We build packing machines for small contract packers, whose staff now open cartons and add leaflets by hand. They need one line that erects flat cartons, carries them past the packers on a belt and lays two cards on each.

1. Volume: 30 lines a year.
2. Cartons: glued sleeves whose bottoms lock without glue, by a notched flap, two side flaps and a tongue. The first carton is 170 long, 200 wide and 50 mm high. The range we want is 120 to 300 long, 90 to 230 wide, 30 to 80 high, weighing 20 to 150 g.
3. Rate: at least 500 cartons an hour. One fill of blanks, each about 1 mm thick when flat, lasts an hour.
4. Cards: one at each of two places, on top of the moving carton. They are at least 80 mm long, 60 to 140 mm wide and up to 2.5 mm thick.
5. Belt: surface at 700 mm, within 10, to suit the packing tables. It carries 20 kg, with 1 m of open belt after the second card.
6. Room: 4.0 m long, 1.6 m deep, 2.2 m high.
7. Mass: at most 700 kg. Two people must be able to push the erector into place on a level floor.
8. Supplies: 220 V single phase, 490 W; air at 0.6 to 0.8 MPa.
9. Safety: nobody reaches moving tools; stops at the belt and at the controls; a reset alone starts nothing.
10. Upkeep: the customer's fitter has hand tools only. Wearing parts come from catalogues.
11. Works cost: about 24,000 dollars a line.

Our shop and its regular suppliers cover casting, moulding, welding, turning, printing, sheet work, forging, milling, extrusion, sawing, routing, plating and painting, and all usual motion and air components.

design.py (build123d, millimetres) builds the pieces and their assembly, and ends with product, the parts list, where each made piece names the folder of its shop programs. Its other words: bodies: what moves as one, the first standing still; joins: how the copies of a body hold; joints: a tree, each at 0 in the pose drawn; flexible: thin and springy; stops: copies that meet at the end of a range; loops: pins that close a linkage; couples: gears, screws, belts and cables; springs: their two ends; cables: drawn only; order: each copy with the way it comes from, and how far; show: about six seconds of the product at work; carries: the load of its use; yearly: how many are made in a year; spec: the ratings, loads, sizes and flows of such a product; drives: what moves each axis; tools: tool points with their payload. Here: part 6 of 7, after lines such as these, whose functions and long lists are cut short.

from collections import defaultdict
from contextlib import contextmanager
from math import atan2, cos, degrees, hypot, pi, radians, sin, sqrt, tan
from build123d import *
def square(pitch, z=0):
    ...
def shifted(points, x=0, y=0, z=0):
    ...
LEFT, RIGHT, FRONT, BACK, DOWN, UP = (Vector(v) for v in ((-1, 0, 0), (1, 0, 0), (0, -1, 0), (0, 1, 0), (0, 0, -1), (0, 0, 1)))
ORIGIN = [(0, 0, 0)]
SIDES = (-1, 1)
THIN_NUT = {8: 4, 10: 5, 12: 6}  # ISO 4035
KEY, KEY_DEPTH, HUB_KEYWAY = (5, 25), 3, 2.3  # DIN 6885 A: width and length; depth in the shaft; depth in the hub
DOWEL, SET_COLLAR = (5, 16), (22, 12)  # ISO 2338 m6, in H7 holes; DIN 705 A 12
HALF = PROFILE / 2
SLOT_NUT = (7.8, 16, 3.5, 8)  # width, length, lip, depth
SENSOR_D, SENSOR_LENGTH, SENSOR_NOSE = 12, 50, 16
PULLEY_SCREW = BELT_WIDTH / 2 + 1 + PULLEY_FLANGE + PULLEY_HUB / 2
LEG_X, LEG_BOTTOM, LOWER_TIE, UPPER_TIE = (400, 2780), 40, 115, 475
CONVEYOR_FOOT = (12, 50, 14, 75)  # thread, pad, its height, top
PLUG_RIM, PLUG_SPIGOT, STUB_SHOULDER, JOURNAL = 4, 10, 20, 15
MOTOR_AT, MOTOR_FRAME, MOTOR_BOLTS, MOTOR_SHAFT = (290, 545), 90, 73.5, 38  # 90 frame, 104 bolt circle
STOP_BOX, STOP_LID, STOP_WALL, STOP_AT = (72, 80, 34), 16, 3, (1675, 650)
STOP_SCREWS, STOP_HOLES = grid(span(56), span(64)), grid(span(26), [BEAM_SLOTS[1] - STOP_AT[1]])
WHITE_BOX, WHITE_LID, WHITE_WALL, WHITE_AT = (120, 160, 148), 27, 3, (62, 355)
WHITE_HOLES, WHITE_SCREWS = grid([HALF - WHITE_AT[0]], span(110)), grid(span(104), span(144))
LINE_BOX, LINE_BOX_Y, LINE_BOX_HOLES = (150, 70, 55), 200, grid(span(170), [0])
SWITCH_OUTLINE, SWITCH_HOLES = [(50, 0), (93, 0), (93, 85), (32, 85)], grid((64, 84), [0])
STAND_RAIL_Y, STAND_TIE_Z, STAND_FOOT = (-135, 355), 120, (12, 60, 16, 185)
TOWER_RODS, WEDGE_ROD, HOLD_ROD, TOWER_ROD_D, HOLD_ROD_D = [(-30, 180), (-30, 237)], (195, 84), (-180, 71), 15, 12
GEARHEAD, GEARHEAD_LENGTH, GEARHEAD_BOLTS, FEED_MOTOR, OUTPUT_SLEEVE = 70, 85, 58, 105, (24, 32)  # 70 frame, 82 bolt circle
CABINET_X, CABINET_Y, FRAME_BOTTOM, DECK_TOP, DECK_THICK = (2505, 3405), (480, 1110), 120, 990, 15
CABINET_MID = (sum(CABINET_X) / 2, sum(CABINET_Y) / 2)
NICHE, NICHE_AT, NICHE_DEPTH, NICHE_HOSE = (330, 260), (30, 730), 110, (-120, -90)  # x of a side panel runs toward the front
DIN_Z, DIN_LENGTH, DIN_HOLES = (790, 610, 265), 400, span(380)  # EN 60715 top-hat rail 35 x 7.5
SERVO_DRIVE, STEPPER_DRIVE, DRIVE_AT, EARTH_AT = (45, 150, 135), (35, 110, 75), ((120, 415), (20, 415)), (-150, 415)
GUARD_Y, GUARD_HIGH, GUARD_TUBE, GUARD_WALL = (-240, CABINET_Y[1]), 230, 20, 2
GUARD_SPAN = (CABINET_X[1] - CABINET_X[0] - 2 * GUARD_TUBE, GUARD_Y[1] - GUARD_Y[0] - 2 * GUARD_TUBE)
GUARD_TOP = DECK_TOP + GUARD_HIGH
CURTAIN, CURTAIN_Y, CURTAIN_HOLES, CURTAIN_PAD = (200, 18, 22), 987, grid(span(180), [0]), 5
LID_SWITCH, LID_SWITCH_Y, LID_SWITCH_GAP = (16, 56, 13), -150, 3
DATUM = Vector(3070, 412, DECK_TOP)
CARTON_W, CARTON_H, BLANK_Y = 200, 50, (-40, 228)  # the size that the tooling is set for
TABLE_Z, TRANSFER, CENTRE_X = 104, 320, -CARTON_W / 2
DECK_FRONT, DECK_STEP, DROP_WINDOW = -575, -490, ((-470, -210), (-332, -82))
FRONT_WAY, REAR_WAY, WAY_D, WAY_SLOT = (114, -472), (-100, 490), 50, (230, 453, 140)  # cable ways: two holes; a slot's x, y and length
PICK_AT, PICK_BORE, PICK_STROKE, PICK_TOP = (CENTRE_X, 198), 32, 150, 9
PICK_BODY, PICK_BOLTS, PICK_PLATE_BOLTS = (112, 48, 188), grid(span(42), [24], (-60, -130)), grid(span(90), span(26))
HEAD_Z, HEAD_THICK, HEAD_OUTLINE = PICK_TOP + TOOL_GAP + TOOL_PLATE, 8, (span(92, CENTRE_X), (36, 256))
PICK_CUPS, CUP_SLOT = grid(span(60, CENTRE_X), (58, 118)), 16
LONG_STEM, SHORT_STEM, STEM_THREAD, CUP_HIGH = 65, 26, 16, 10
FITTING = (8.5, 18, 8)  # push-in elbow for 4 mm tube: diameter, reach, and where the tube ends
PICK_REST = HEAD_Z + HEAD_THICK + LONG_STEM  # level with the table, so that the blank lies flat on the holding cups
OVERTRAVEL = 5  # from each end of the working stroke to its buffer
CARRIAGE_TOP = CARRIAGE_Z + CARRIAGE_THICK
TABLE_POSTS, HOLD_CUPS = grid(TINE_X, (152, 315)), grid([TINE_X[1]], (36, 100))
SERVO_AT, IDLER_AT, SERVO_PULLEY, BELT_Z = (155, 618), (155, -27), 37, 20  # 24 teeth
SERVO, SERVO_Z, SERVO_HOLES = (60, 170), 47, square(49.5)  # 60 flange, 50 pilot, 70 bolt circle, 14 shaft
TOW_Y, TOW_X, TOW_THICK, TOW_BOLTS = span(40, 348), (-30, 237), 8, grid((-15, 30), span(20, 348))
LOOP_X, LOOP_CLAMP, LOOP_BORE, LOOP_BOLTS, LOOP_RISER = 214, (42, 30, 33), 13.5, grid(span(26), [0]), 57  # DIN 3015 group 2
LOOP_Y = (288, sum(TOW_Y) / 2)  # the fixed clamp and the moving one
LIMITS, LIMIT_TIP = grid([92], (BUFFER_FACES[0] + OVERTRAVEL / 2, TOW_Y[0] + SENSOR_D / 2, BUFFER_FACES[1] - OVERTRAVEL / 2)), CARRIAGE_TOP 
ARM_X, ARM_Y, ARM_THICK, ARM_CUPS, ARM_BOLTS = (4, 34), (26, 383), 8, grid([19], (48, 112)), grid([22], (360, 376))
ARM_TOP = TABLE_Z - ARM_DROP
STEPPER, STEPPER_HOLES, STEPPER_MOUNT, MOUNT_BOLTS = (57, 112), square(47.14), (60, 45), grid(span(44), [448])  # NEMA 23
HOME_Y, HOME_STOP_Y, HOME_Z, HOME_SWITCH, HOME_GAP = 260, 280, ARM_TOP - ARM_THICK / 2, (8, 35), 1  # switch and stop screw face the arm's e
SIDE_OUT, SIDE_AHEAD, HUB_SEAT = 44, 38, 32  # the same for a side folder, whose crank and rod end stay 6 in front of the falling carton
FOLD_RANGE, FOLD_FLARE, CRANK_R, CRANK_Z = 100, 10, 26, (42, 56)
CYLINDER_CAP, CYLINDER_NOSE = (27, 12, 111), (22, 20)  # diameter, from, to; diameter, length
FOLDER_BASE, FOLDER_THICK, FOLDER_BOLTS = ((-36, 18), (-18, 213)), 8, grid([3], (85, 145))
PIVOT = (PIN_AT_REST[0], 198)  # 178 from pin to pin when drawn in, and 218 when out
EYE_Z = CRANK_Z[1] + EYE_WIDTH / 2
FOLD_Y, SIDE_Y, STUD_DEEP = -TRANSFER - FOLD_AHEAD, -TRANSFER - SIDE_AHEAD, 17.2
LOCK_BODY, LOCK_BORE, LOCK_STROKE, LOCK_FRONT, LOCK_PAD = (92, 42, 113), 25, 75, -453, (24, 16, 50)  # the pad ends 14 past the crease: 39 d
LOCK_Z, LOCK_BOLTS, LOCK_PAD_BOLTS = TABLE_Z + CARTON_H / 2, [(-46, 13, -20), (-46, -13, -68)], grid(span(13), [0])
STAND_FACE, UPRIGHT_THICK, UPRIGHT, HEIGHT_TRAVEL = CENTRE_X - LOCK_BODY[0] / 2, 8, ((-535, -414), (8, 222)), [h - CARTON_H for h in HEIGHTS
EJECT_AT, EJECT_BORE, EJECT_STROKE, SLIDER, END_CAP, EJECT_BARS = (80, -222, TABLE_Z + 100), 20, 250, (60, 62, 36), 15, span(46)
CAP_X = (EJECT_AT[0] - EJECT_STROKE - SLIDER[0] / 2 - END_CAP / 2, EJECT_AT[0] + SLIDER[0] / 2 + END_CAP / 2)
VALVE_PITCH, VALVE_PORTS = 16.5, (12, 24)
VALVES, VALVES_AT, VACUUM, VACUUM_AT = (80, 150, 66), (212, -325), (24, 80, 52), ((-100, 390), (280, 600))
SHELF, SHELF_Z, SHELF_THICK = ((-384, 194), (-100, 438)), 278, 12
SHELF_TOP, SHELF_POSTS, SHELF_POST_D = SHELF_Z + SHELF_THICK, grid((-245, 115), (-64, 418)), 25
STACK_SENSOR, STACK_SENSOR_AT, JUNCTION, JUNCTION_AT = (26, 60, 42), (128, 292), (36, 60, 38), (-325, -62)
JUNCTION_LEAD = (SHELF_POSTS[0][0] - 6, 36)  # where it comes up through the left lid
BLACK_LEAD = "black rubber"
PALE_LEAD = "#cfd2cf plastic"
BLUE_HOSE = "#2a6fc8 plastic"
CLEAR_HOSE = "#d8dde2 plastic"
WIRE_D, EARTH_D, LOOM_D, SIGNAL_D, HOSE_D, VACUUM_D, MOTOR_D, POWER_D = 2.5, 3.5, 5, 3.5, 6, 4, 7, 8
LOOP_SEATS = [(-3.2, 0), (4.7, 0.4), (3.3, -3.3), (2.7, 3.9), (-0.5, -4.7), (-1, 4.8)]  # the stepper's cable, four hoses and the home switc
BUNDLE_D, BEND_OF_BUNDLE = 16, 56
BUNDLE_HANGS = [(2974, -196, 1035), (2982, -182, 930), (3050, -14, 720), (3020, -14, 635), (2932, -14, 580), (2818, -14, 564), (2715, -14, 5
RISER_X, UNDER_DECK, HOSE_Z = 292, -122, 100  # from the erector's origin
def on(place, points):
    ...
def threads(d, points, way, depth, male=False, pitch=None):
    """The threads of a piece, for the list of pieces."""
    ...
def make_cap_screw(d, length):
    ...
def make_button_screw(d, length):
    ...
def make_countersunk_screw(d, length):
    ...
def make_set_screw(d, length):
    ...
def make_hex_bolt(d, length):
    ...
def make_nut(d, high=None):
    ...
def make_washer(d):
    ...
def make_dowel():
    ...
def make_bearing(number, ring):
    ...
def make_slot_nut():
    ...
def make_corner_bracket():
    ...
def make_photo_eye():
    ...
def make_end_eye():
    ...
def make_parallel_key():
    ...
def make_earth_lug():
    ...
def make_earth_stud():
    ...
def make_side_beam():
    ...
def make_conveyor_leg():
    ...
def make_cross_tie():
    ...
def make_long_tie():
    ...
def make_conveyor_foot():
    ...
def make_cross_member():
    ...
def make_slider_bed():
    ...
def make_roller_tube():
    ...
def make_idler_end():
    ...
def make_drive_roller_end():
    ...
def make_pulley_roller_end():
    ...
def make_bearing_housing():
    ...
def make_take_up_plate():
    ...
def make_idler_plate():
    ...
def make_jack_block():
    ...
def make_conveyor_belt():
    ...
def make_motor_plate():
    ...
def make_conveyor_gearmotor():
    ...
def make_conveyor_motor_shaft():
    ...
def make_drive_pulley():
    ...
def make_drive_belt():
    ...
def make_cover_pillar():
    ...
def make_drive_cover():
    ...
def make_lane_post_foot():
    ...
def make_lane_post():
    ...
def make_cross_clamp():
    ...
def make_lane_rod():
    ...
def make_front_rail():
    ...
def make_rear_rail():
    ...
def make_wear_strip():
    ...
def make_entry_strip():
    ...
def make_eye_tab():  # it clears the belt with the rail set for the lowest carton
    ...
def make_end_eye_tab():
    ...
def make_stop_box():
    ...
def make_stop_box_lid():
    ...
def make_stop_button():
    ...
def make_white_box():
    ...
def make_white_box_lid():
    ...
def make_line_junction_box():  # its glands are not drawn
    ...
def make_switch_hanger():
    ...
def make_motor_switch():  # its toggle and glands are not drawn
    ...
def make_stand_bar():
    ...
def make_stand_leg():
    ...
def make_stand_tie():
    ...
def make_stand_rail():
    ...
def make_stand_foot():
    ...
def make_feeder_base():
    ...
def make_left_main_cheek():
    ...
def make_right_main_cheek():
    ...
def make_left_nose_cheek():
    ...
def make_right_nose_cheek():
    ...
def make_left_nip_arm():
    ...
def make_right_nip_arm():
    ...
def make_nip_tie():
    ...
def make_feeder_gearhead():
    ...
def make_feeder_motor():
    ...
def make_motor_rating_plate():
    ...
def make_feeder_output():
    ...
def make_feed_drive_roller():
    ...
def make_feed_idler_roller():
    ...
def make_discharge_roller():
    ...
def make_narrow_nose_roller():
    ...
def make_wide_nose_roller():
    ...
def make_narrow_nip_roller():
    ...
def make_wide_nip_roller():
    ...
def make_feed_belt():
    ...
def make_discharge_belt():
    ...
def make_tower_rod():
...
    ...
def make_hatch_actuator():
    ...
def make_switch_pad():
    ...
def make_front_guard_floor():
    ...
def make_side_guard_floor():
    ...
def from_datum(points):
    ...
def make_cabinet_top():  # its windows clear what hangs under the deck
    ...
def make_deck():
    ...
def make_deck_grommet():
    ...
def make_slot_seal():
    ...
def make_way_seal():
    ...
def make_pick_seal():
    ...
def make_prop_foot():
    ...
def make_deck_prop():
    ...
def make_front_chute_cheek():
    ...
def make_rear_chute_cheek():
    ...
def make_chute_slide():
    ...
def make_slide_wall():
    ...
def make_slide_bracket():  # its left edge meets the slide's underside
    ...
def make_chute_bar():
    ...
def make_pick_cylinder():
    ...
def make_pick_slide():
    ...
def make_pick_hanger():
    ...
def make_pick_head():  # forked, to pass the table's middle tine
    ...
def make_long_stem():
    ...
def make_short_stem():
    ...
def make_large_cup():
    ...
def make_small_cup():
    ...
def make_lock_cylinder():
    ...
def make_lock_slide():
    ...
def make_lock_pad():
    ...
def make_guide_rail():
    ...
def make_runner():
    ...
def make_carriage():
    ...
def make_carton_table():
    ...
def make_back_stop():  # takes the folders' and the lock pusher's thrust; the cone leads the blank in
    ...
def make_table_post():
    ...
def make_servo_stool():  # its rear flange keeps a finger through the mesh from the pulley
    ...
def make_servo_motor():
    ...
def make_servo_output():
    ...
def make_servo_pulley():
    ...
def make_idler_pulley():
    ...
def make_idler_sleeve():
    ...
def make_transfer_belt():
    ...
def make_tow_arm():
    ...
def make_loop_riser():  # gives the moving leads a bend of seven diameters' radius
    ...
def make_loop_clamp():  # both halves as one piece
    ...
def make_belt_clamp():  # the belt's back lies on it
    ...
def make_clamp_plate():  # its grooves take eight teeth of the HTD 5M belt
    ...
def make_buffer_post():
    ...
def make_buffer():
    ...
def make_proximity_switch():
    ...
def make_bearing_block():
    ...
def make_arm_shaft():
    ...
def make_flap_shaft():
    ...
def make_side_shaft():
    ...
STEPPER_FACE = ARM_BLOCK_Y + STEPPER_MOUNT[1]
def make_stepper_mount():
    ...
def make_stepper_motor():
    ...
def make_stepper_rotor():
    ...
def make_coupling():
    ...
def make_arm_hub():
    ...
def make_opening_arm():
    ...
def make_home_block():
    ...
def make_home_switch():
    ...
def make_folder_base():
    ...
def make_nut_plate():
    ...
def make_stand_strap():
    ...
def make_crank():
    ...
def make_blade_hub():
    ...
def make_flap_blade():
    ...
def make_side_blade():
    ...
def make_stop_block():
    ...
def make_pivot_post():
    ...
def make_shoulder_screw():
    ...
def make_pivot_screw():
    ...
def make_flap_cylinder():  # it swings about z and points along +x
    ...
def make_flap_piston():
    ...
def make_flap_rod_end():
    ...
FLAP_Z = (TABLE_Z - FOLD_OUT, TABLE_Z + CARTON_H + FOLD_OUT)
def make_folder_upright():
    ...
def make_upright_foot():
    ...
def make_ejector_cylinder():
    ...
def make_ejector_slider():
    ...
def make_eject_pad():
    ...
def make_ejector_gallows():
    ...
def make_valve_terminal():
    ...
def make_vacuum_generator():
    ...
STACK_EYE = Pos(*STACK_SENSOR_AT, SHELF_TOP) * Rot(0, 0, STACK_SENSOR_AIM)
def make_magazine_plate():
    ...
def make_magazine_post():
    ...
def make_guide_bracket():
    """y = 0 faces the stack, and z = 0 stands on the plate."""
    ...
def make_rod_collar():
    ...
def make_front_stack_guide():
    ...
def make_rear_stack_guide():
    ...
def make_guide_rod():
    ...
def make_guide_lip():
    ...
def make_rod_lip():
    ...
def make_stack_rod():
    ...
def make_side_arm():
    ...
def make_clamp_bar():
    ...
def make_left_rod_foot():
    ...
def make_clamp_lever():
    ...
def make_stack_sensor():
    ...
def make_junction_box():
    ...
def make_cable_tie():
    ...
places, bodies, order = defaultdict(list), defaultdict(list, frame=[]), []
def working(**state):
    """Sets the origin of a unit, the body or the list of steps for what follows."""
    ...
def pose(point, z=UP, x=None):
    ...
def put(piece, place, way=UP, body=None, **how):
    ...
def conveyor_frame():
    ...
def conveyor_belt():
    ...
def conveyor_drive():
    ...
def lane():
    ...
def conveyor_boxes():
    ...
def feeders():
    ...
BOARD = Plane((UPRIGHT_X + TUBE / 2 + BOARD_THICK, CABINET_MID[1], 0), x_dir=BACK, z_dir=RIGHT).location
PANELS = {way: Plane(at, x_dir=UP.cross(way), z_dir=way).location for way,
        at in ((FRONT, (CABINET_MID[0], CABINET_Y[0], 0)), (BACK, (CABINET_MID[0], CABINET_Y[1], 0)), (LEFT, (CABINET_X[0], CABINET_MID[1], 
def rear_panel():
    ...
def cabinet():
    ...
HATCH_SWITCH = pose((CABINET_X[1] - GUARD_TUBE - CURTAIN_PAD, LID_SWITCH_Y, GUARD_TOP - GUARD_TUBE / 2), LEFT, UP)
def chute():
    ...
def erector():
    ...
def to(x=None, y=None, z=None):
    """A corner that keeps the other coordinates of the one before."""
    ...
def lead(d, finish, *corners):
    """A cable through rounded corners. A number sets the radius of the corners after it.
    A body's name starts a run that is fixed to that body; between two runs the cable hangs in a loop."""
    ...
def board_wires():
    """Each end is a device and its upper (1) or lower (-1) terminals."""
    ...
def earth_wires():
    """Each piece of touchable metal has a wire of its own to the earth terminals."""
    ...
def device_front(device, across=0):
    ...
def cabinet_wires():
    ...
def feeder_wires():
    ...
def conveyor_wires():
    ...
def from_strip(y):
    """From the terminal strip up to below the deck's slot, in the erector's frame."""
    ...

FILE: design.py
def deck_wires():  # all but the bundle at the front
    slot_x, slot_y, _ = WAY_SLOT
    valves_rear, valves_top = VALVES_AT[1] + VALVES[0] / 2, VALVES[2]
    box = Vector(LEG_X[1] - HALF - LINE_BOX[2] / 2, LINE_BOX_Y + 20, UPPER_TIE + LINE_BOX[1] / 2) - DATUM
    hanging, tail = from_datum(BUNDLE_HANGS), [box + (-42, -120, 80), box + UP * 80, box]
    bundle = lead(BUNDLE_D, BLACK_LEAD, *from_strip(slot_y - 25), to(z=140), (slot_x + 42, 310, 140), (slot_x + 16, 180, 9), to(y=-235),
            (98, -235, 9), to(y=-430), to(y=hanging[0][1], z=45), *hanging[:1], 400, *hanging[1:-1], BEND_OF_BUNDLE, hanging[-1], *tail)
    for _, point, way in bundle[-14:-7:2]:
        with working(origin=Vector()):
            put("Cable tie", pose(point, Vector(way)), None, in_place="tied")
    branch = from_datum([(3165, -60, 935), (3075, -60, 955), (3030, -70, 905), (3028, -60, 800)])
    lead(HOSE_D, BLACK_LEAD, (VALVES_AT[0] - 50, VALVES_AT[1] + 15, valves_top), to(z=valves_top + 45), (FRONT_WAY[0], FRONT_WAY[1], valves_top + 45),
            40, *branch, 400, *shifted(hanging[2:-1], x=-3, z=10), 40, shifted(hanging[-1:], z=10)[0], *shifted(tail, x=8, y=-8))
    lead(9, PALE_LEAD, *from_strip(slot_y - 8), to(z=55), (slot_x + 48, 300, 55), (slot_x + 32, 180, 6), to(y=-160),
            to(y=valves_rear + 60, z=22), to(y=valves_rear))
    niche = on(PANELS[LEFT], [(NICHE_AT[0] + NICHE_HOSE[0], NICHE_AT[1] + NICHE_HOSE[1], -NICHE_DEPTH)])[0] - DATUM
    unit = on(PANELS[LEFT], [(NICHE_AT[0] - 85, NICHE_AT[1] - 10, 45 - NICHE_DEPTH)])[0] - DATUM
    lead(10, BLUE_HOSE, unit, to(z=niche.Z), to(x=niche.X, y=niche.Y), to(x=niche.X + 90), (-200, slot_y + 8, -60), to(x=slot_x), to(z=45),
            (slot_x + 60, 300, 45), (slot_x + 44, 180, 6), to(y=-160), to(y=valves_rear + 60, z=22), to(y=valves_rear))
    lead(SIGNAL_D, BLACK_LEAD, unit + BACK * 12, to(z=niche.Z + 8), to(x=niche.X, y=niche.Y), to(x=niche.X + 90), (-200, slot_y + 20, -60),
            to(x=RISER_X - 22), to(z=DIN_Z[0] - DECK_TOP), device_front("Safety relay-1", 12) - DATUM)
    servo, stepper = (Vector(on(BOARD, [(*at, size[2])])[0]) - DATUM for at, size in zip(DRIVE_AT, (SERVO_DRIVE, STEPPER_DRIVE)))
    for d, finish, dy in ((MOTOR_D, "#e07a1c plastic", -6), (HOSE_D, "#2f8a44 plastic", 6)):
        lead(d, finish, servo + BACK * dy, to(x=RISER_X + 8), to(z=UNDER_DECK), to(x=slot_x), to(z=SERVO_Z + SERVO[1] - 27 + dy), to(y=SERVO_AT[1]),
                to(x=SERVO_AT[0] + SERVO[0] / 2 + 14))
    loop_low, loop_top = LOOP_CLAMP[2] / 2, CARRIAGE_TOP + TOW_THICK + LOOP_RISER + LOOP_CLAMP[2] / 2

    def drag_loop(k):
        """Through the fixed clamp, round the rolling loop and through the moving clamp."""
        x, z = LOOP_X + LOOP_SEATS[k][0], LOOP_SEATS[k][1]
        lead_out = LOOP_Y[1] - 40
        return [(x, LOOP_Y[0] + 45, loop_low + z), to(y=lead_out - (TRANSFER + OVERTRAVEL) / 2), "carriage", (x, lead_out, loop_top - z),
                to(y=LOOP_Y[1] + 42 - 2 * k)]

    lead(MOTOR_D, BLACK_LEAD, stepper, to(x=RISER_X), to(z=UNDER_DECK), to(x=slot_x), to(z=24), *drag_loop(0), to(x=60, z=TABLE_Z),
            to(y=STEPPER_FACE + 90), to(x=STEPPER[0] / 2))
    lead(SIGNAL_D, BLACK_LEAD, *from_strip(slot_y - 62), to(z=24), *drag_loop(5), to(x=48, z=62), to(y=335), to(x=-46), to(y=HOME_Y + 30, z=HOME_Z),
            to(y=HOME_Y), to(x=ARM_X[0] - HOME_GAP - HOME_SWITCH[1]))
    generators = [Vector(*at, VACUUM[2]) for at in VACUUM_AT]
    fittings = shifted(HOLD_CUPS, z=CARRIAGE_TOP + LONG_STEM) + shifted(ARM_CUPS, z=ARM_TOP + SHORT_STEM)
    for k, (x, y, z) in enumerate(shifted(fittings, y=FITTING[2], z=-CUP_HIGH - 6)):
        lane = slot_x - 26 + 5 * k
        under_arm = [to(y=335), (44, 295 - 5 * k, ARM_TOP - STEM_THREAD - 6), to(x=-4 - 5 * k), to(y=y + 54), (x, y + 24, z), to(y=y)]
        # The arm's hoses lie along its outer edge, and leave it in a loop that stays outside its swing.
        beside_arm = [to(y=345), "opening arm", (ARM_X[1] + 2 + 4 * k, 240, ARM_TOP - ARM_THICK - 3), to(y=y + 100), (ARM_X[1] + 6, y + 55, z),
                (x, y + 20, z), to(y=y)]
        lead(VACUUM_D, CLEAR_HOSE, generators[1] + FRONT * (10 + 6 * k), to(z=75 + 5 * k), (lane, slot_y, 75 + 5 * k), to(y=LOOP_Y[1] + 75, z=24),
                *drag_loop(k + 1), to(x=54 + 4 * k, z=82), *(under_arm if k < 2 else beside_arm))
    for k, (x, y, z) in enumerate(shifted(PICK_CUPS, y=FITTING[2], z=PICK_REST - CUP_HIGH - 6)):  # they lie low, to stay under the throat lid
        past = x + (16 if x < CENTRE_X else -16) * (k % 2 == 0)
        lead(VACUUM_D, CLEAR_HOSE, generators[0] + (3 * k - 4.5, 12 * k - 24, 0), to(z=PICK_STROKE), "pick", (past, HEAD_OUTLINE[1][1], z - 36),
                to(y=y + 75), (past, y + 45, z), (x, y + 20, z), to(y=y))
    for k, generator in enumerate(generators):
        way = REAR_WAY if k == 0 else (slot_x, slot_y + 70)
        end = generator + (0, (1, -1)[k] * VACUUM[1] / 2, -14)
        lead(SIGNAL_D, BLACK_LEAD, *from_strip(slot_y + 55), to(z=-45), to(x=way[0], y=way[1]), to(z=end.Z), to(x=end.X, y=end.Y + (20, -15)[k]), end)
    for k, (x, y, _) in enumerate(LIMITS):
        start = (x, y, LIMIT_TIP - SENSOR_LENGTH)
        if k:
            lead(SIGNAL_D, BLACK_LEAD, start, to(z=UNDER_DECK + 40), to(x=WAY_SLOT[0]), to(x=RISER_X, z=UNDER_DECK), to(z=DIN_Z[0] - DECK_TOP),
                    to(y=device_front("PLC-1", 20 * k).Y - DATUM.Y), device_front("PLC-1", 20 * k) - DATUM)
        else:
            lead(SIGNAL_D, BLACK_LEAD, start, to(z=-40), to(y=FRONT_WAY[1] + 50), (FRONT_WAY[0] - 25, FRONT_WAY[1], -45),
                    (FRONT_WAY[0] + 10, FRONT_WAY[1], -125), to(z=valves_top + 20), to(x=VALVES_AT[0] - 66, y=VALVES_AT[1]), to(z=valves_top))
    junction = Vector(JUNCTION_AT[0], JUNCTION_AT[1] + JUNCTION[0] / 2, SHELF_Z - JUNCTION[2] / 2)
    lead(LOOM_D, BLACK_LEAD, *from_strip(slot_y - 42), to(z=-52), to(x=REAR_WAY[0] - 12, y=REAR_WAY[1]), to(z=30),
            to(x=SHELF_POSTS[0][0] - SHELF_POST_D), to(y=200), to(*JUNCTION_LEAD), to(z=junction.Z), to(x=junction.X),
            junction)
    sensor = on(STACK_EYE, [(0, STACK_SENSOR[1] / 2 + reach, STACK_SENSOR[2] / 2) for reach in (0, 25)])
    lead(SIGNAL_D, BLACK_LEAD, *sensor, to(y=SHELF[1][1] + 25), to(z=SHELF_Z - 20), to(x=junction.X - 15), to(y=junction.Y))
    for side, way in zip(SIDES, (REAR_WAY, WAY_SLOT)):
        curtain = Vector(CABINET_MID[0] + side * ((GUARD_SPAN[0] - CURTAIN[2]) / 2 - CURTAIN_PAD), CURTAIN_Y - 60,
                GUARD_TOP - (GUARD_TUBE + CURTAIN[1]) / 2) - DATUM
        lead(LOOM_D, BLACK_LEAD, curtain, to(z=35), to(x=way[0] + 12, y=way[1] + (10, 30)[side > 0]), to(z=-68), to(x=RISER_X - 26),
                to(z=DIN_Z[0] - DECK_TOP + 15 * side), device_front("Safety relay-1") - DATUM + UP * 15 * side)
    switch = on(HATCH_SWITCH, [(-LID_SWITCH[0] / 2, 0, LID_SWITCH[2] / 2)])[0] - DATUM
    lead(SIGNAL_D, BLACK_LEAD, switch, to(z=switch.Z - 20), to(y=slot_y + 14), to(z=50), to(x=slot_x + 14), to(z=-60), to(x=RISER_X - 30),
            to(z=DIN_Z[0] - DECK_TOP - 30), device_front("Safety relay-1", 8) - DATUM + DOWN * 22)


def air_hoses():
    """Two hoses and the lead of its reed switches go to each cylinder."""
    def valve(k, level):
        x = VALVES_AT[0] + (k - 4) * VALVE_PITCH
        if level == 2:
            return [(x, VALVES_AT[1] - 25, VALVES[2])]
        return [(x, VALVES_AT[1] - VALVES[0] / 2 - 10, VALVE_PORTS[level]), to(y=VALVES_AT[1] - VALVES[0] / 2 - 45 + 9 * level)]

    lines = ((HOSE_D, BLUE_HOSE), (HOSE_D, BLUE_HOSE), (SIGNAL_D, BLACK_LEAD))
    ports = [FOLD_Y - PIVOT[1] + along for along in (22, 100, 60)]
    eye, swing, barrel = FOLDER_THICK + EYE_Z, -PIVOT[0], CYLINDER_CAP[0] / 2
    for level, (d, finish) in enumerate(lines):
        y, side_y, high = ports[level], ports[level] + SIDE_Y - FOLD_Y, HOSE_Z + 8 * level
        lead(d, finish, *valve(0, level), to(z=high + 25), to(y=side_y), to(x=SIDE_OUT + swing + 45), "right folder cylinder",
                (SIDE_OUT + swing, side_y, eye + 35), to(z=eye + barrel))
        for k, name, z in ((1, "notch", FLAP_Z[0] - swing), (3, "tongue", FLAP_Z[1] + swing)):
            lead(d, finish, *valve(k, level), to(z=max(z, HOSE_Z - 6)), to(y=y + 9 * (k == 1)), to(x=0), f"{name} folder cylinder",
                    (STAND_FACE + eye + 35, y, z), to(x=STAND_FACE + eye + barrel))
        lead(d, finish, *valve(2, level), to(z=LOCK_Z + 8), to(y=LOCK_FRONT - (100, 18, 60)[level]), to(x=CENTRE_X + LOCK_BODY[0] / 2))
        left = -CARTON_W - SIDE_OUT - swing
        lead(d, finish, *valve(4, level), to(z=high + 25), to(y=DECK_FRONT - 12 - 8 * level), to(x=left - 45), to(y=side_y - 20),
                "left folder cylinder", (left, side_y, eye + 35), to(z=eye + barrel))
        lead(d, finish, *valve(5, level), to(z=EJECT_AT[2]), to(y=EJECT_AT[1] + 16 * (level - 1)), to(x=CAP_X[1] + END_CAP / 2))
        back = [to(z=high), to(y=VALVES_AT[1] + 70), to(x=WAY_SLOT[0] + 34 + 7 * level, y=-130), to(y=0, z=24)]
        cylinder = (PICK_AT[0] + PICK_BODY[1] / 2, PICK_AT[1] + 20 * level - 20, (-165, -50, -100)[level])
        lead(d, finish, *valve(6, level), *back, to(y=200), to(y=320, z=85), (WAY_SLOT[0] + 15, WAY_SLOT[1] - 62 + 8 * level, 85), to(z=-45),
                to(x=60), (40, *cylinder[1:]), cylinder)
    for k, at in enumerate(VACUUM_AT):
        way = [to(y=200), to(y=320, z=95), to(y=at[1] - 80)] if k else [to(y=200), to(y=320, z=95), to(y=SERVO_AT[1] + 55), to(x=at[0])]
        lead(HOSE_D, BLUE_HOSE, *valve(7 + k, 0), to(z=HOSE_Z), to(y=VALVES_AT[1] + 70), to(x=WAY_SLOT[0] + 34 + 8 * k, y=-130), to(y=0, z=34), *way,
                to(x=at[0], y=at[1] + 30, z=95), to(z=VACUUM[2]))


def wiring():
    board_wires()
    earth_wires()
    cabinet_wires()
    feeder_wires()
    conveyor_wires()
    with working(origin=DATUM):
        deck_wires()
        air_hoses()


conveyor_frame()
conveyor_belt()
conveyor_drive()
lane()
conveyor_boxes()
feeders()
cabinet()
chute()
erector()
rear_panel()
wiring()


def copies(piece, shape):
    return [place * shape for place in places[piece]]


if __name__ == "__main__":
    assembly = Compound(children=[
        *copies("Conveyor leg", make_conveyor_leg()),  # Conveyor leg
        *copies("Conveyor foot", make_conveyor_foot()),  # Conveyor foot
        *copies("Cross tie", make_cross_tie()),  # Cross tie
        *copies("Slot nut", make_slot_nut()),  # Slot nut
        *copies("Corner bracket", make_corner_bracket()),  # Corner bracket
        *copies("Long tie", make_long_tie()),  # Long tie
        *copies("Side beam", make_side_beam()),  # Side beam
        *copies("Cross member", make_cross_member()),  # Cross member
        *copies("Jack block", make_jack_block()),  # Jack block
        *copies("Roller tube", make_roller_tube()),  # Roller tube
        *copies("Drive roller end", make_drive_roller_end()),  # Drive roller end
        *copies("Pulley roller end", make_pulley_roller_end()),  # Pulley roller end
        *copies("Take-up plate", make_take_up_plate()),  # Take-up plate
        *copies("Bearing housing", make_bearing_housing()),  # Bearing housing
        *copies("Idler end", make_idler_end()),  # Idler end
        *copies("Idler plate", make_idler_plate()),  # Idler plate
        *copies("Slider bed", make_slider_bed()),  # Slider bed
        *copies("Conveyor belt", make_conveyor_belt()),  # Conveyor belt
        *copies("Motor plate", make_motor_plate()),  # Motor plate
        *copies("Conveyor gearmotor", make_conveyor_gearmotor()),  # Conveyor gearmotor
        *copies("Conveyor motor shaft", make_conveyor_motor_shaft()),  # Conveyor motor shaft
        *copies("Parallel key", make_parallel_key()),  # Parallel key
        *copies("Drive pulley", make_drive_pulley()),  # Drive pulley
        *copies("Drive belt", make_drive_belt()),  # Drive belt
        *copies("Cover pillar", make_cover_pillar()),  # Cover pillar
        *copies("Drive cover", make_drive_cover()),  # Drive cover
        *copies("Lane post foot", make_lane_post_foot()),  # Lane post foot
        *copies("Lane post", make_lane_post()),  # Lane post
        *copies("Cross clamp", make_cross_clamp()),  # Cross clamp
        *copies("Lane rod", make_lane_rod()),  # Lane rod
        *copies("Front rail", make_front_rail()),  # Front rail
        *copies("Rear rail", make_rear_rail()),  # Rear rail
        *copies("Wear strip", make_wear_strip()),  # Wear strip
        *copies("Entry strip", make_entry_strip()),  # Entry strip
        *copies("Eye tab", make_eye_tab()),  # Eye tab
        *copies("Photo eye", make_photo_eye()),  # Photo eye
        *copies("End eye tab", make_end_eye_tab()),  # End eye tab
        *copies("End eye", make_end_eye()),  # End eye
        *copies("Stop box", make_stop_box()),  # Stop box
        *copies("Stop box lid", make_stop_box_lid()),  # Stop box lid
        *copies("Stop button", make_stop_button()),  # Stop button
        *copies("Switch hanger", make_switch_hanger()),  # Switch hanger
        *copies("Motor switch", make_motor_switch()),  # Motor switch
        *copies("Line junction box", make_line_junction_box()),  # Line junction box
        *copies("White box", make_white_box()),  # White box
        *copies("White box lid", make_white_box_lid()),  # White box lid
        *copies("Earth lug", make_earth_lug()),  # Earth lug
        *copies("Stand bar", make_stand_bar()),  # Stand bar
        *copies("Stand foot", make_stand_foot()),  # Stand foot
        *copies("Stand leg", make_stand_leg()),  # Stand leg
        *copies("Stand tie", make_stand_tie()),  # Stand tie
        *copies("Stand rail", make_stand_rail()),  # Stand rail
        *copies("Left main cheek", make_left_main_cheek()),  # Left main cheek
        *copies("Feeder gearhead", make_feeder_gearhead()),  # Feeder gearhead
        *copies("Feeder motor", make_feeder_motor()),  # Feeder motor
        *copies("Motor rating plate", make_motor_rating_plate()),  # Motor rating plate
        *copies("Feeder output", make_feeder_output()),  # Feeder output
        *copies("Left nose cheek", make_left_nose_cheek()),  # Left nose cheek
        *copies("Feed drive roller", make_feed_drive_roller()),  # Feed drive roller
        *copies("Feed idler roller", make_feed_idler_roller()),  # Feed idler roller
        *copies("Discharge roller", make_discharge_roller()),  # Discharge roller
        *copies("Narrow nose roller", make_narrow_nose_roller()),  # Narrow nose roller
        *copies("Feed belt", make_feed_belt()),  # Feed belt
        *copies("Discharge belt", make_discharge_belt()),  # Discharge belt
        *copies("Lip bar", make_lip_bar()),  # Lip bar
        *copies("Discharge lip", make_discharge_lip()),  # Discharge lip
        *copies("Hold-down rod", make_hold_down_rod()),  # Hold-down rod
        *copies("Hold-down arm", make_hold_down_arm()),  # Hold-down arm
        *copies("Set collar", make_set_collar()),  # Set collar
        *copies("Left nip arm", make_left_nip_arm()),  # Left nip arm
        *copies("Nip tie", make_nip_tie()),  # Nip tie
        *copies("Narrow nip roller", make_narrow_nip_roller()),  # Narrow nip roller
        *copies("Wide nip roller", make_wide_nip_roller()),  # Wide nip roller
        *copies("Right nip arm", make_right_nip_arm()),  # Right nip arm
        *copies("Tower rod", make_tower_rod()),  # Tower rod
        *copies("Wedge", make_wedge()),  # Wedge
        *copies("Thumb screw", make_thumb_screw()),  # Thumb screw
        *copies("Gate drum", make_gate_drum()),  # Gate drum
        *copies("Gate ring", make_gate_ring()),  # Gate ring
        *copies("Gate fork", make_gate_fork()),  # Gate fork
        *copies("Lift shaft", make_lift_shaft()),  # Lift shaft
        *copies("Gate spring", make_gate_spring()),  # Gate spring
        *copies("Gate column", make_gate_column()),  # Gate column
        *copies("Gate knob", make_gate_knob()),  # Gate knob
        *copies("Knob keeper", make_knob_keeper()),  # Knob keeper
        *copies("Tall stack plate", make_tall_stack_plate()),  # Tall stack plate
        *copies("Guide holder", make_guide_holder()),  # Guide holder
        *copies("Side guide", make_side_guide()),  # Side guide
        *copies("Right nose cheek", make_right_nose_cheek()),  # Right nose cheek
        *copies("Right main cheek", make_right_main_cheek()),  # Right main cheek
        *copies("Feeder base", make_feeder_base()),  # Feeder base
        *copies("Feeder controller", make_feeder_controller()),  # Feeder controller
        *copies("Wide nose roller", make_wide_nose_roller()),  # Wide nose roller
        *copies("Short stack plate", make_short_stack_plate()),  # Short stack plate
        *copies("Tall side guide", make_tall_side_guide()),  # Tall side guide
        *copies("Low side guide", make_low_side_guide()),  # Low side guide
        *copies("Cable duct", make_cable_duct()),  # Cable duct
        *copies("Corner post", make_corner_post()),  # Corner post
        *copies("Deck pad", make_deck_pad()),  # Deck pad
        *copies("Long frame rail", make_long_frame_rail()),  # Long frame rail
        *copies("Short frame rail", make_short_frame_rail()),  # Short frame rail
        *copies("Cabinet floor", make_cabinet_floor()),  # Cabinet floor
        *copies("Board upright", make_board_upright()),  # Board upright
        *copies("Earth stud", make_earth_stud()),  # Earth stud
        *copies("Foot plate", make_foot_plate()),  # Foot plate
        *copies("Door keeper", make_door_keeper()),  # Door keeper
        *copies("Hinge base", make_hinge_base()),  # Hinge base
        *copies("Door switch", make_door_switch()),  # Door switch
        *copies("Door", make_door()),  # Door
        *copies("Door gasket", make_door_gasket()),  # Door gasket
        *copies("Hinge pin", make_hinge_pin()),  # Hinge pin
        *copies("Hinge cap", make_hinge_cap()),  # Hinge cap
        *copies("Lock body", make_lock_body()),  # Lock body
        *copies("Lock plug", make_lock_plug()),  # Lock plug
        *copies("Lock nut", make_lock_nut()),  # Lock nut
        *copies("Lock tongue", make_lock_tongue()),  # Lock tongue
        *copies("Cabinet foot", make_cabinet_foot()),  # Cabinet foot
        *copies("Castor fork", make_castor_fork()),  # Castor fork
        *copies("Castor wheel", make_castor_wheel()),  # Castor wheel
        *copies("Mounting board", make_mounting_board()),  # Mounting board
        *copies("DIN rail", make_din_rail()),  # DIN rail
        *copies("PLC", make_plc()),  # PLC
        *copies("PLC extension", make_plc_extension()),  # PLC extension
        *copies("Safety relay", make_safety_relay()),  # Safety relay
        *copies("Power supply", make_power_supply()),  # Power supply
        *copies("Leakage breaker", make_leakage_breaker()),  # Leakage breaker
        *copies("Breaker", make_breaker()),  # Breaker
        *copies("Contactor", make_contactor()),  # Contactor
        *copies("Run contactor", make_run_contactor()),  # Run contactor
        *copies("Relay bank", make_relay_bank()),  # Relay bank
        *copies("Fuse bank", make_fuse_bank()),  # Fuse bank
        *copies("Terminal strip", make_terminal_strip()),  # Terminal strip
        *copies("Wiring duct", make_wiring_duct()),  # Wiring duct
        *copies("Servo drive", make_servo_drive()),  # Servo drive
        *copies("Stepper drive", make_stepper_drive()),  # Stepper drive
        *copies("Front panel", make_front_panel()),  # Front panel
        *copies("Left panel", make_left_panel()),  # Left panel
        *copies("Air niche", make_air_niche()),  # Air niche
        *copies("Niche grommet", make_niche_grommet()),  # Niche grommet
        *copies("Air unit", make_air_unit()),  # Air unit
        *copies("Cable gland", make_cable_gland()),  # Cable gland
        *copies("Gland nut", make_gland_nut()),  # Gland nut
        *copies("Feeder gland", make_feeder_gland()),  # Feeder gland
        *copies("Feeder gland nut", make_feeder_gland_nut()),  # Feeder gland nut
        *copies("Sensor gland", make_sensor_gland()),  # Sensor gland
        *copies("Sensor gland nut", make_sensor_gland_nut()),  # Sensor gland nut
        *copies("Front chute cheek", make_front_chute_cheek()),  # Front chute cheek
        *copies("Rear chute cheek", make_rear_chute_cheek()),  # Rear chute cheek
        *copies("Prop foot", make_prop_foot()),  # Prop foot
        *copies("Deck prop", make_deck_prop()),  # Deck prop
        *copies("Cabinet top", make_cabinet_top()),  # Cabinet top
        *copies("Deck", make_deck()),  # Deck
        *copies("Chute slide", make_chute_slide()),  # Chute slide
        *copies("Slide wall", make_slide_wall()),  # Slide wall
        *copies("Slide bracket", make_slide_bracket()),  # Slide bracket
        *copies("Chute bar", make_chute_bar()),  # Chute bar
        *copies("Deck grommet", make_deck_grommet()),  # Deck grommet
        *copies("Way seal", make_way_seal()),  # Way seal
        *copies("Slot seal", make_slot_seal()),  # Slot seal
        *copies("Pick seal", make_pick_seal()),  # Pick seal
        *copies("Pick cylinder", make_pick_cylinder()),  # Pick cylinder
        *copies("Pick slide", make_pick_slide()),  # Pick slide
        *copies("Pick hanger", make_pick_hanger()),  # Pick hanger
        *copies("Pick head", make_pick_head()),  # Pick head
        *copies("Long stem", make_long_stem()),  # Long stem
        *copies("Large cup", make_large_cup()),  # Large cup
        *copies("Buffer post", make_buffer_post()),  # Buffer post
        *copies("Buffer", make_buffer()),  # Buffer
        *copies("Magazine post", make_magazine_post()),  # Magazine post
        *copies("Guide rail", make_guide_rail()),  # Guide rail
        *copies("Runner", make_runner()),  # Runner
        *copies("Carriage", make_carriage()),  # Carriage
        *copies("Stepper mount", make_stepper_mount()),  # Stepper mount
        *copies("Home block", make_home_block()),  # Home block
        *copies("Home switch", make_home_switch()),  # Home switch
        *copies("Table post", make_table_post()),  # Table post

        *copies("Servo stool", make_servo_stool()),  # Servo stool
        *copies("Servo motor", make_servo_motor()),  # Servo motor
        *copies("Servo output", make_servo_output()),  # Servo output
        *copies("Servo pulley", make_servo_pulley()),  # Servo pulley
        *copies("Idler pulley", make_idler_pulley()),  # Idler pulley
        *copies("Idler sleeve", make_idler_sleeve()),  # Idler sleeve
        *copies("Transfer belt", make_transfer_belt()),  # Transfer belt
        *copies("Belt clamp", make_belt_clamp()),  # Belt clamp
        *copies("Clamp plate", make_clamp_plate()),  # Clamp plate
        *copies("Proximity switch", make_proximity_switch()),  # Proximity switch
        *copies("Tow arm", make_tow_arm()),  # Tow arm
        *copies("Loop riser", make_loop_riser()),  # Loop riser
        *copies("Loop clamp", make_loop_clamp()),  # Loop clamp
        *copies("Arm shaft", make_arm_shaft()),  # Arm shaft
        *copies("Bearing block", make_bearing_block()),  # Bearing block
        *copies("Coupling", make_coupling()),  # Coupling
        *copies("Stepper motor", make_stepper_motor()),  # Stepper motor
        *copies("Stepper rotor", make_stepper_rotor()),  # Stepper rotor
        *copies("Arm hub", make_arm_hub()),  # Arm hub
        *copies("Opening arm", make_opening_arm()),  # Opening arm
        *copies("Short stem", make_short_stem()),  # Short stem
        *copies("Small cup", make_small_cup()),  # Small cup
        *copies("Carton table", make_carton_table()),  # Carton table
        *copies("Back stop", make_back_stop()),  # Back stop
        *copies("Folder base", make_folder_base()),  # Folder base
        *copies("Side shaft", make_side_shaft()),  # Side shaft
        *copies("Crank", make_crank()),  # Crank
        *copies("Stop block", make_stop_block()),  # Stop block
        *copies("Pivot post", make_pivot_post()),  # Pivot post
        *copies("Shoulder screw", make_shoulder_screw()),  # Shoulder screw
        *copies("Pivot screw", make_pivot_screw()),  # Pivot screw
        *copies("Blade hub", make_blade_hub()),  # Blade hub
        *copies("Side blade", make_side_blade()),  # Side blade
        *copies("Nut plate", make_nut_plate()),  # Nut plate
        *copies("Upright foot", make_upright_foot()),  # Upright foot
        *copies("Folder upright", make_folder_upright()),  # Folder upright
        *copies("Flap shaft", make_flap_shaft()),  # Flap shaft
        *copies("Flap cylinder", make_flap_cylinder()),  # Flap cylinder
        *copies("Flap piston", make_flap_piston()),  # Flap piston
        *copies("Flap rod end", make_flap_rod_end()),  # Flap rod end
        *copies("Flap blade", make_flap_blade()),  # Flap blade
        *copies("Lock cylinder", make_lock_cylinder()),  # Lock cylinder
        *copies("Lock slide", make_lock_slide()),  # Lock slide
        *copies("Lock pad", make_lock_pad()),  # Lock pad
        *copies("Stand strap", make_stand_strap()),  # Stand strap
        *copies("Ejector cylinder", make_ejector_cylinder()),  # Ejector cylinder
        *copies("Ejector slider", make_ejector_slider()),  # Ejector slider
        *copies("Eject pad", make_eject_pad()),  # Eject pad
        *copies("Ejector gallows", make_ejector_gallows()),  # Ejector gallows
        *copies("Valve terminal", make_valve_terminal()),  # Valve terminal
        *copies("Vacuum generator", make_vacuum_generator()),  # Vacuum generator
        *copies("Guard post", make_guard_post()),  # Guard post
        *copies("Guard end rail", make_guard_end_rail()),  # Guard end rail
        *copies("End mesh frame", make_end_mesh_frame()),  # End mesh frame
        *copies("End mesh", make_end_mesh()),  # End mesh
        *copies("Guard side rail", make_guard_side_rail()),  # Guard side rail
        *copies("Side mesh frame", make_side_mesh_frame()),  # Side mesh frame
        *copies("Side mesh", make_side_mesh()),  # Side mesh
        *copies("Guard tab", make_guard_tab()),  # Guard tab
        *copies("Lid bar", make_lid_bar()),  # Lid bar
        *copies("Hinge bar", make_hinge_bar()),  # Hinge bar
        *copies("Lid ledge", make_lid_ledge()),  # Lid ledge
        *copies("Switch pad", make_switch_pad()),  # Switch pad
        *copies("Front guard floor", make_front_guard_floor()),  # Front guard floor
        *copies("Side guard floor", make_side_guard_floor()),  # Side guard floor
        *copies("Curtain pad", make_curtain_pad()),  # Curtain pad
        *copies("Tube cap", make_tube_cap()),  # Tube cap
        *copies("Light curtain", make_light_curtain()),  # Light curtain
        *copies("Front lid", make_front_lid()),  # Front lid
        *copies("Rear lid", make_rear_lid()),  # Rear lid
        *copies("Throat lid", make_throat_lid()),  # Throat lid
        *copies("Left lid", make_left_lid()),  # Left lid
        *copies("Right lid", make_right_lid()),  # Right lid
        *copies("Hatch", make_hatch()),  # Hatch
        *copies("Hatch hinge base", make_hatch_hinge_base()),  # Hatch hinge base
        *copies("Hatch hinge leaf", make_hatch_hinge_leaf()),  # Hatch hinge leaf
        *copies("Hatch switch", make_hatch_switch()),  # Hatch switch
        *copies("Hatch actuator", make_hatch_actuator()),  # Hatch actuator
        *copies("Magazine plate", make_magazine_plate()),  # Magazine plate
        *copies("Junction box", make_junction_box()),  # Junction box
        *copies("Stack sensor", make_stack_sensor()),  # Stack sensor
        *copies("Front stack guide", make_front_stack_guide()),  # Front stack guide
        *copies("Guide rod", make_guide_rod()),  # Guide rod
        *copies("Guide lip", make_guide_lip()),  # Guide lip
        *copies("Guide bracket", make_guide_bracket()),  # Guide bracket
        *copies("Rod collar", make_rod_collar()),  # Rod collar
        *copies("Clamp lever", make_clamp_lever()),  # Clamp lever
        *copies("Rear stack guide", make_rear_stack_guide()),  # Rear stack guide
        *copies("Clamp bar", make_clamp_bar()),  # Clamp bar
        *copies("Stack rod", make_stack_rod()),  # Stack rod
        *copies("Side arm", make_side_arm()),  # Side arm
        *copies("Rod lip", make_rod_lip()),  # Rod lip
        *copies("Left rod foot", make_left_rod_foot()),  # Left rod foot
        *copies("Rear panel", make_rear_panel()),  # Rear panel
        *copies("Touch screen", make_touch_screen()),  # Touch screen
        *copies("Push button", make_push_button()),  # Push button
        *copies("Button nut", make_button_nut()),  # Button nut
        *copies("Rear stop button", make_rear_stop_button()),  # Rear stop button
        *copies("Isolator", make_isolator()),  # Isolator
        *copies("Mains plug", make_mains_plug()),  # Mains plug
        *copies("Cable tie", make_cable_tie()),  # Cable tie
        *copies("Dowel", make_dowel()),  # Dowel
        *copies("Bearing 626", make_bearing("626", "whole")),  # Bearing 626
        *copies("Bearing 698 inner ring", make_bearing("698", "inner")),  # Bearing 698 inner ring
        *copies("Bearing 698 outer ring", make_bearing("698", "outer")),  # Bearing 698 outer ring
        *copies("Bearing 6001 inner ring", make_bearing("6001", "inner")),  # Bearing 6001 inner ring
        *copies("Bearing 6001 outer ring", make_bearing("6001", "outer")),  # Bearing 6001 outer ring
        *copies("Bearing 6202 inner ring", make_bearing("6202", "inner")),  # Bearing 6202 inner ring
        *copies("Bearing 6202 outer ring", make_bearing("6202", "outer")),  # Bearing 6202 outer ring
        *copies("Button screw M4x6", make_button_screw(4, 6)),  # Button screw M4x6
        *copies("Button screw M4x10", make_button_screw(4, 10)),  # Button screw M4x10
        *copies("Button screw M5x8", make_button_screw(5, 8)),  # Button screw M5x8
        *copies("Button screw M5x10", make_button_screw(5, 10)),  # Button screw M5x10
        *copies("Button screw M5x12", make_button_screw(5, 12)),  # Button screw M5x12
        *copies("Button screw M5x16", make_button_screw(5, 16)),  # Button screw M5x16
        *copies("Button screw M5x25", make_button_screw(5, 25)),  # Button screw M5x25
        *copies("Button screw M6x16", make_button_screw(6, 16)),  # Button screw M6x16
        *copies("Button screw M6x40", make_button_screw(6, 40)),  # Button screw M6x40
        *copies("Cap screw M4x6", make_cap_screw(4, 6)),  # Cap screw M4x6
        *copies("Cap screw M4x8", make_cap_screw(4, 8)),  # Cap screw M4x8
        *copies("Cap screw M4x12", make_cap_screw(4, 12)),  # Cap screw M4x12
        *copies("Cap screw M4x16", make_cap_screw(4, 16)),  # Cap screw M4x16
        *copies("Cap screw M4x20", make_cap_screw(4, 20)),  # Cap screw M4x20
        *copies("Cap screw M4x30", make_cap_screw(4, 30)),  # Cap screw M4x30
        *copies("Cap screw M4x45", make_cap_screw(4, 45)),  # Cap screw M4x45
        *copies("Cap screw M5x12", make_cap_screw(5, 12)),  # Cap screw M5x12
        *copies("Cap screw M5x16", make_cap_screw(5, 16)),  # Cap screw M5x16
        *copies("Cap screw M5x20", make_cap_screw(5, 20)),  # Cap screw M5x20
        *copies("Cap screw M5x25", make_cap_screw(5, 25)),  # Cap screw M5x25
        *copies("Cap screw M5x45", make_cap_screw(5, 45)),  # Cap screw M5x45
        *copies("Cap screw M5x50", make_cap_screw(5, 50)),  # Cap screw M5x50
        *copies("Cap screw M6x10", make_cap_screw(6, 10)),  # Cap screw M6x10
        *copies("Cap screw M6x12", make_cap_screw(6, 12)),  # Cap screw M6x12
        *copies("Cap screw M6x16", make_cap_screw(6, 16)),  # Cap screw M6x16
        *copies("Cap screw M6x20", make_cap_screw(6, 20)),  # Cap screw M6x20
        *copies("Cap screw M6x25", make_cap_screw(6, 25)),  # Cap screw M6x25
        *copies("Cap screw M6x30", make_cap_screw(6, 30)),  # Cap screw M6x30
        *copies("Cap screw M6x35", make_cap_screw(6, 35)),  # Cap screw M6x35
        *copies("Cap screw M8x16", make_cap_screw(8, 16)),  # Cap screw M8x16
        *copies("Cap screw M8x20", make_cap_screw(8, 20)),  # Cap screw M8x20
        *copies("Cap screw M8x30", make_cap_screw(8, 30)),  # Cap screw M8x30
        *copies("Cap screw M8x35", make_cap_screw(8, 35)),  # Cap screw M8x35
        *copies("Cap screw M8x40", make_cap_screw(8, 40)),  # Cap screw M8x40
        *copies("Cap screw M8x45", make_cap_screw(8, 45)),  # Cap screw M8x45
        *copies("Cap screw M8x50", make_cap_screw(8, 50)),  # Cap screw M8x50
        *copies("Cap screw M10x45", make_cap_screw(10, 45)),  # Cap screw M10x45
        *copies("Countersunk screw M3x10", make_countersunk_screw(3, 10)),  # Countersunk screw M3x10
        *copies("Countersunk screw M5x16", make_countersunk_screw(5, 16)),  # Countersunk screw M5x16
        *copies("Countersunk screw M5x25", make_countersunk_screw(5, 25)),  # Countersunk screw M5x25
        *copies("Countersunk screw M6x20", make_countersunk_screw(6, 20)),  # Countersunk screw M6x20
        *copies("Countersunk screw M6x25", make_countersunk_screw(6, 25)),  # Countersunk screw M6x25
        *copies("Countersunk screw M6x30", make_countersunk_screw(6, 30)),  # Countersunk screw M6x30
        *copies("Countersunk screw M8x30", make_countersunk_screw(8, 30)),  # Countersunk screw M8x30
        *copies("Hex bolt M8x30", make_hex_bolt(8, 30)),  # Hex bolt M8x30
        *copies("Hex bolt M8x100", make_hex_bolt(8, 100)),  # Hex bolt M8x100
        *copies("Nut M4", make_nut(4)),  # Nut M4
        *copies("Nut M5", make_nut(5)),  # Nut M5
        *copies("Nut M6", make_nut(6)),  # Nut M6
        *copies("Nut M8", make_nut(8)),  # Nut M8
        *copies("Nut M12", make_nut(12)),  # Nut M12
        *copies("Nut M16", make_nut(16)),  # Nut M16
        *copies("Set screw M4x6", make_set_screw(4, 6)),  # Set screw M4x6
        *copies("Set screw M5x6", make_set_screw(5, 6)),  # Set screw M5x6
        *copies("Set screw M5x8", make_set_screw(5, 8)),  # Set screw M5x8
        *copies("Set screw M6x8", make_set_screw(6, 8)),  # Set screw M6x8
        *copies("Set screw M6x10", make_set_screw(6, 10)),  # Set screw M6x10
        *copies("Set screw M6x30", make_set_screw(6, 30)),  # Set screw M6x30
        *copies("Set screw M6x40", make_set_screw(6, 40)),  # Set screw M6x40
        *copies("Set screw M8x25", make_set_screw(8, 25)),  # Set screw M8x25
        *copies("Thin nut M8x1", make_nut(8, THIN_NUT[8])),  # Thin nut M8x1
        *copies("Thin nut M10", make_nut(10, THIN_NUT[10])),  # Thin nut M10
        *copies("Thin nut M12x1", make_nut(12, THIN_NUT[12])),  # Thin nut M12x1
        *copies("Washer M4", make_washer(4)),  # Washer M4
        *copies("Washer M6", make_washer(6)),  # Washer M6
    ])

CYCLE = [  # seconds, and where the erector's axes go
    (0.5, {"pick": PICK_STROKE}),
    (0.5, {"pick": 0}),
    (0.9, {"opening arm": 90, "carriage": TRANSFER}),
    (0.4, {"notch folder": FOLD_RANGE}),
    (0.4, {"left folder": FOLD_RANGE, "right folder": FOLD_RANGE}),
    (0.3, {"notch folder": 0}),
    (0.4, {"tongue folder": FOLD_RANGE}),
    (0.3, {"lock pusher": LOCK_STROKE}),
    (0.3, {"lock pusher": 0}),
    (0.5, {"tongue folder": 0, "left folder": 0, "right folder": 0, "opening arm": 0}),
    (0.65, {"ejector": EJECT_STROKE}),
    (0.8, {"ejector": 0, "carriage": 0}),
]
RUNNING = {"conveyor motor": 310, **{f"feeder {k} {role}": speed for k in (1, 2) for role,
        speed in (("feed", 450), ("discharge", 900))}}  # degrees a second
show, clock = [], 0
for seconds, move in CYCLE:
    clock += seconds
    show.append({"move": {**move, **{name: round(speed * clock) for name, speed in RUNNING.items()}}, "seconds": seconds, "steady": True})

product = {
    "name": "Carton erecting and card feeding line",
    "yearly": 30,
    "pieces": {
        "Conveyor leg": {"folder": "conveyor_leg", "material": "aluminium 6063-T6", "finish": "aluminium"},
        "Conveyor foot": {"bought": "levelling foot M12 x 55, pad 50", "finish": "zinc steel", "material": "steel", "grams": 110,
            "threads": threads(12, [(0, 0, CONVEYOR_FOOT[3])], DOWN, 55, True)},
        "Cross tie": {"folder": "cross_tie", "material": "aluminium 6063-T6", "finish": "aluminium"},
        "Slot nut": {"bought": "hammer-head slot nut M6 for 8 mm slots", "finish": "zinc steel", "material": "steel", "grams": 4,
            "threads": threads(6, [(0, 0, -1)], DOWN, SLOT_NUT[3] - 1)},
        "Corner bracket": {"bought": "die-cast corner bracket 40 x 40 for slotted profile", "finish": "aluminium", "material": "aluminium",
            "grams": 38},
        "Long tie": {"folder": "long_tie", "material": "aluminium 6063-T6", "finish": "aluminium"},
        "Side beam": {"folder": "side_beam", "material": "aluminium 6063-T6", "finish": "aluminium"},
        "Cross member": {"folder": "cross_member", "material": "mild steel S235", "finish": "zinc steel"},
        "Jack block": {"folder": "jack_block", "material": "aluminium 6061-T6", "finish": "aluminium"},
        "Roller tube": {"folder": "roller_tube", "material": "mild steel S235", "finish": "zinc steel"},
        "Drive roller end": {"folder": "drive_roller_end", "material": "mild steel S235", "finish": "zinc steel"},
        "Pulley roller end": {"folder": "pulley_roller_end", "material": "mild steel S235", "finish": "zinc steel"},
        "Take-up plate": {"folder": "take_up_plate", "material": "aluminium 6061-T6", "finish": "aluminium"},
        "Bearing housing": {"folder": "bearing_housing", "material": "aluminium 6061-T6", "finish": "dark grey paint"},
        "Idler end": {"folder": "idler_end", "material": "mild steel S235", "finish": "zinc steel"},
        "Idler plate": {"folder": "idler_plate", "material": "aluminium 6061-T6", "finish": "aluminium"},
        "Slider bed": {"folder": "slider_bed", "material": "galvanised steel DX51D", "finish": "zinc steel"},
        "Conveyor belt": {"bought": "PVC conveyor belt 280 x 2, 6465 long, with a pinned lace joint", "finish": "#0d7552 rubber",
            "material": "rubber", "grams": 4300},
        "Motor plate": {"folder": "motor_plate", "material": "mild steel S235", "finish": "zinc steel"},
        "Conveyor gearmotor": {"bought": "speed-controlled gear motor 220 V 90 W, 30:1, 90 frame", "finish": "black paint", "material": "aluminium",
            "grams": 4500, "threads": threads(6, square(MOTOR_BOLTS), DOWN, 16)},
        "Conveyor motor shaft": {"bought": "speed-controlled gear motor 220 V 90 W, 30:1, 90 frame", "finish": "steel", "material": "steel",
            "grams": 90},
        "Parallel key": {"bought": "parallel key DIN 6885 A 5 x 5 x 25", "finish": "steel", "material": "steel", "grams": 5},
        "Drive pulley": {"bought": "timing pulley HTD 5M, 30 teeth, bore 15 with keyway", "finish": "aluminium", "material": "aluminium", "grams": 90,
            "threads": threads(5, [(JOURNAL / 2 + HUB_KEYWAY, 0, PULLEY_SCREW)], RIGHT, 5.7)},
        "Drive belt": {"bought": "timing belt HTD 690-5M-15", "finish": "black rubber", "material": "rubber", "grams": 40},
        "Cover pillar": {"folder": "cover_pillar", "material": "aluminium 6061-T6", "finish": "aluminium"},
        "Drive cover": {"folder": "drive_cover", "material": "stainless steel 304", "finish": "stainless steel"},
        "Lane post foot": {"folder": "lane_post_foot", "material": "aluminium 6061-T6", "finish": "aluminium"},
        "Lane post": {"folder": "lane_post", "material": "stainless steel 304", "finish": "stainless steel"},
        "Cross clamp": {"folder": "cross_clamp", "material": "aluminium 6061-T6", "finish": "aluminium"},
        "Lane rod": {"folder": "lane_rod", "material": "stainless steel 304", "finish": "stainless steel"},
        "Front rail": {"folder": "front_rail", "material": "aluminium 6061-T6", "finish": "aluminium"},
        "Rear rail": {"folder": "rear_rail", "material": "aluminium 6061-T6", "finish": "aluminium"},
        "Wear strip": {"folder": "wear_strip", "material": "HDPE", "finish": "#0fb98a plastic"},
        "Entry strip": {"folder": "entry_strip", "material": "HDPE", "finish": "#0fb98a plastic"},
        "Eye tab": {"folder": "eye_tab", "material": "stainless steel 304", "finish": "stainless steel"},
        "Photo eye": {"bought": "diffuse photoelectric sensor M12, 24 V PNP", "finish": "nickel", "material": "brass", "grams": 25,
            "threads": threads(SENSOR_D, ORIGIN, DOWN, SENSOR_NOSE, True, 1)},
        "End eye tab": {"folder": "end_eye_tab", "material": "stainless steel 304", "finish": "stainless steel"},
        "End eye": {"bought": "photoelectric sensor M12, 24 V PNP, with background suppression at 70 mm", "finish": "nickel", "material": "brass",
            "grams": 25, "threads": threads(SENSOR_D, ORIGIN, DOWN, SENSOR_NOSE, True, 1)},
        "Stop box": {"bought": "base of an emergency stop station 72 x 80", "finish": "black plastic", "material": "ABS", "grams": 80,
            "threads": threads(4, shifted(STOP_SCREWS, z=STOP_BOX[2]), DOWN, 12)},
        "Stop box lid": {"bought": "emergency stop station, two NC contacts", "finish": "#f29a12 plastic", "material": "ABS", "grams": 90},
        "Stop button": {"bought": "emergency stop station, two NC contacts", "finish": "#c8202c plastic", "material": "ABS", "grams": 40},
        "Switch hanger": {"folder": "switch_hanger", "material": "stainless steel 304", "finish": "stainless steel"},
        "Motor switch": {"bought": "enclosed motor protection switch 220 V 1 A", "finish": "black plastic", "material": "ABS", "grams": 350,
            "threads": threads(5, SWITCH_HOLES, UP, 10)},
        "Line junction box": {"bought": "junction box 150 x 70 x 55 with terminals and glands", "finish": "black plastic", "material": "ABS",
            "grams": 260},
        "White box": {"bought": "enclosure 120 x 160 x 175 with speed controller 220 V 120 W and 24 V stop relay", "finish": "#cdd3e2 plastic",
            "material": "ABS V0", "grams": 900, "threads": threads(4, shifted(WHITE_SCREWS, z=WHITE_BOX[2]), DOWN, 12)},
        "White box lid": {"bought": "screwed lid for enclosure 120 x 160", "finish": "#cdd3e2 plastic", "material": "ABS V0", "grams": 120},
        "Earth lug": {"bought": "ring terminal M6 for 2.5 mm2 with toothed washer", "finish": "nickel", "material": "copper", "grams": 3},
        "Stand bar": {"folder": "stand_bar", "material": "aluminium 6063-T6", "finish": "aluminium"},
        "Stand foot": {"bought": "levelling foot M12 x 160, pad 60", "finish": "zinc steel", "material": "steel", "grams": 230,
            "threads": threads(12, [(0, 0, STAND_FOOT[3])], DOWN, 160, True)},
        "Stand leg": {"folder": "stand_leg", "material": "aluminium 6063-T6", "finish": "aluminium"},
        "Stand tie": {"folder": "stand_tie", "material": "aluminium 6063-T6", "finish": "aluminium"},
        "Stand rail": {"folder": "stand_rail", "material": "aluminium 6063-T6", "finish": "aluminium"},
        "Left main cheek": {"folder": "left_main_cheek", "material": "aluminium 6061-T6", "finish": "aluminium"},
        "Feeder gearhead": {"bought": "gear motor 220 V 25 W, 10:1, 70 frame, hollow output", "finish": "#f2a716 paint", "material": "aluminium",
            "grams": 800, "threads": threads(5, square(GEARHEAD_BOLTS), DOWN, 14)},
        "Feeder motor": {"bought": "gear motor 220 V 25 W, 10:1, 70 frame, hollow output", "finish": "black paint", "material": "aluminium",
            "grams": 1400},
        "Motor rating plate": {"bought": "gear motor 220 V 25 W, 10:1, 70 frame, hollow output", "finish": "aluminium", "material": "aluminium",
            "grams": 2},
        "Feeder output": {"bought": "gear motor 220 V 25 W, 10:1, 70 frame, hollow output", "finish": "steel", "material": "steel", "grams": 150},
        "Left nose cheek": {"folder": "left_nose_cheek", "material": "aluminium 6061-T6", "finish": "aluminium"},
        "Feed drive roller": {"folder": "feed_drive_roller", "material": "free-cutting steel 11SMnPb30", "finish": "nickel"},
        "Feed idler roller": {"folder": "feed_idler_roller", "material": "free-cutting steel 11SMnPb30", "finish": "nickel"},
        "Discharge roller": {"folder": "discharge_roller", "material": "free-cutting steel 11SMnPb30", "finish": "nickel"},
        "Narrow nose roller": {"folder": "narrow_nose_roller", "material": "free-cutting steel 11SMnPb30", "finish": "nickel"},
        "Feed belt": {"bought": "elastic endless friction belt 20 x 3, 400 long, stretched 6%", "finish": "#3c4438 rubber", "material": "rubber",
            "grams": 30},
        "Discharge belt": {"bought": "elastic endless flat belt 10 x 2, 405 long, stretched 6%", "finish": "#3c4438 rubber", "material": "rubber",
            "grams": 10},
        "Lip bar": {"folder": "lip_bar", "material": "aluminium 6061-T6", "finish": "aluminium"},
        "Discharge lip": {"folder": "discharge_lip", "material": "stainless steel 304", "finish": "stainless steel"},
        "Hold-down rod": {"folder": "hold_down_rod", "material": "stainless steel 304", "finish": "stainless steel"},
        "Hold-down arm": {"folder": "hold_down_arm", "material": "aluminium 6061-T6", "finish": "aluminium"},
        "Set collar": {"bought": "set collar DIN 705 A 12", "finish": "zinc steel", "material": "steel", "grams": 24,
            "threads": threads(6, [(HOLD_ROD_D / 2, 0, 0)], RIGHT, (SET_COLLAR[0] - HOLD_ROD_D) / 2)},
        "Left nip arm": {"folder": "left_nip_arm", "material": "aluminium 6061-T6", "finish": "aluminium"},
        "Nip tie": {"folder": "nip_tie", "material": "stainless steel 304", "finish": "stainless steel"},
        "Narrow nip roller": {"folder": "narrow_nip_roller", "material": "free-cutting steel 11SMnPb30", "finish": "nickel"},
        "Wide nip roller": {"folder": "wide_nip_roller", "material": "free-cutting steel 11SMnPb30", "finish": "nickel"},
        "Right nip arm": {"folder": "right_nip_arm", "material": "aluminium 6061-T6", "finish": "aluminium"},
        "Tower rod": {"folder": "tower_rod", "material": "stainless steel 304", "finish": "stainless steel"},
        "Wedge": {"folder": "wedge", "material": "acetal (POM)", "finish": "white plastic"},
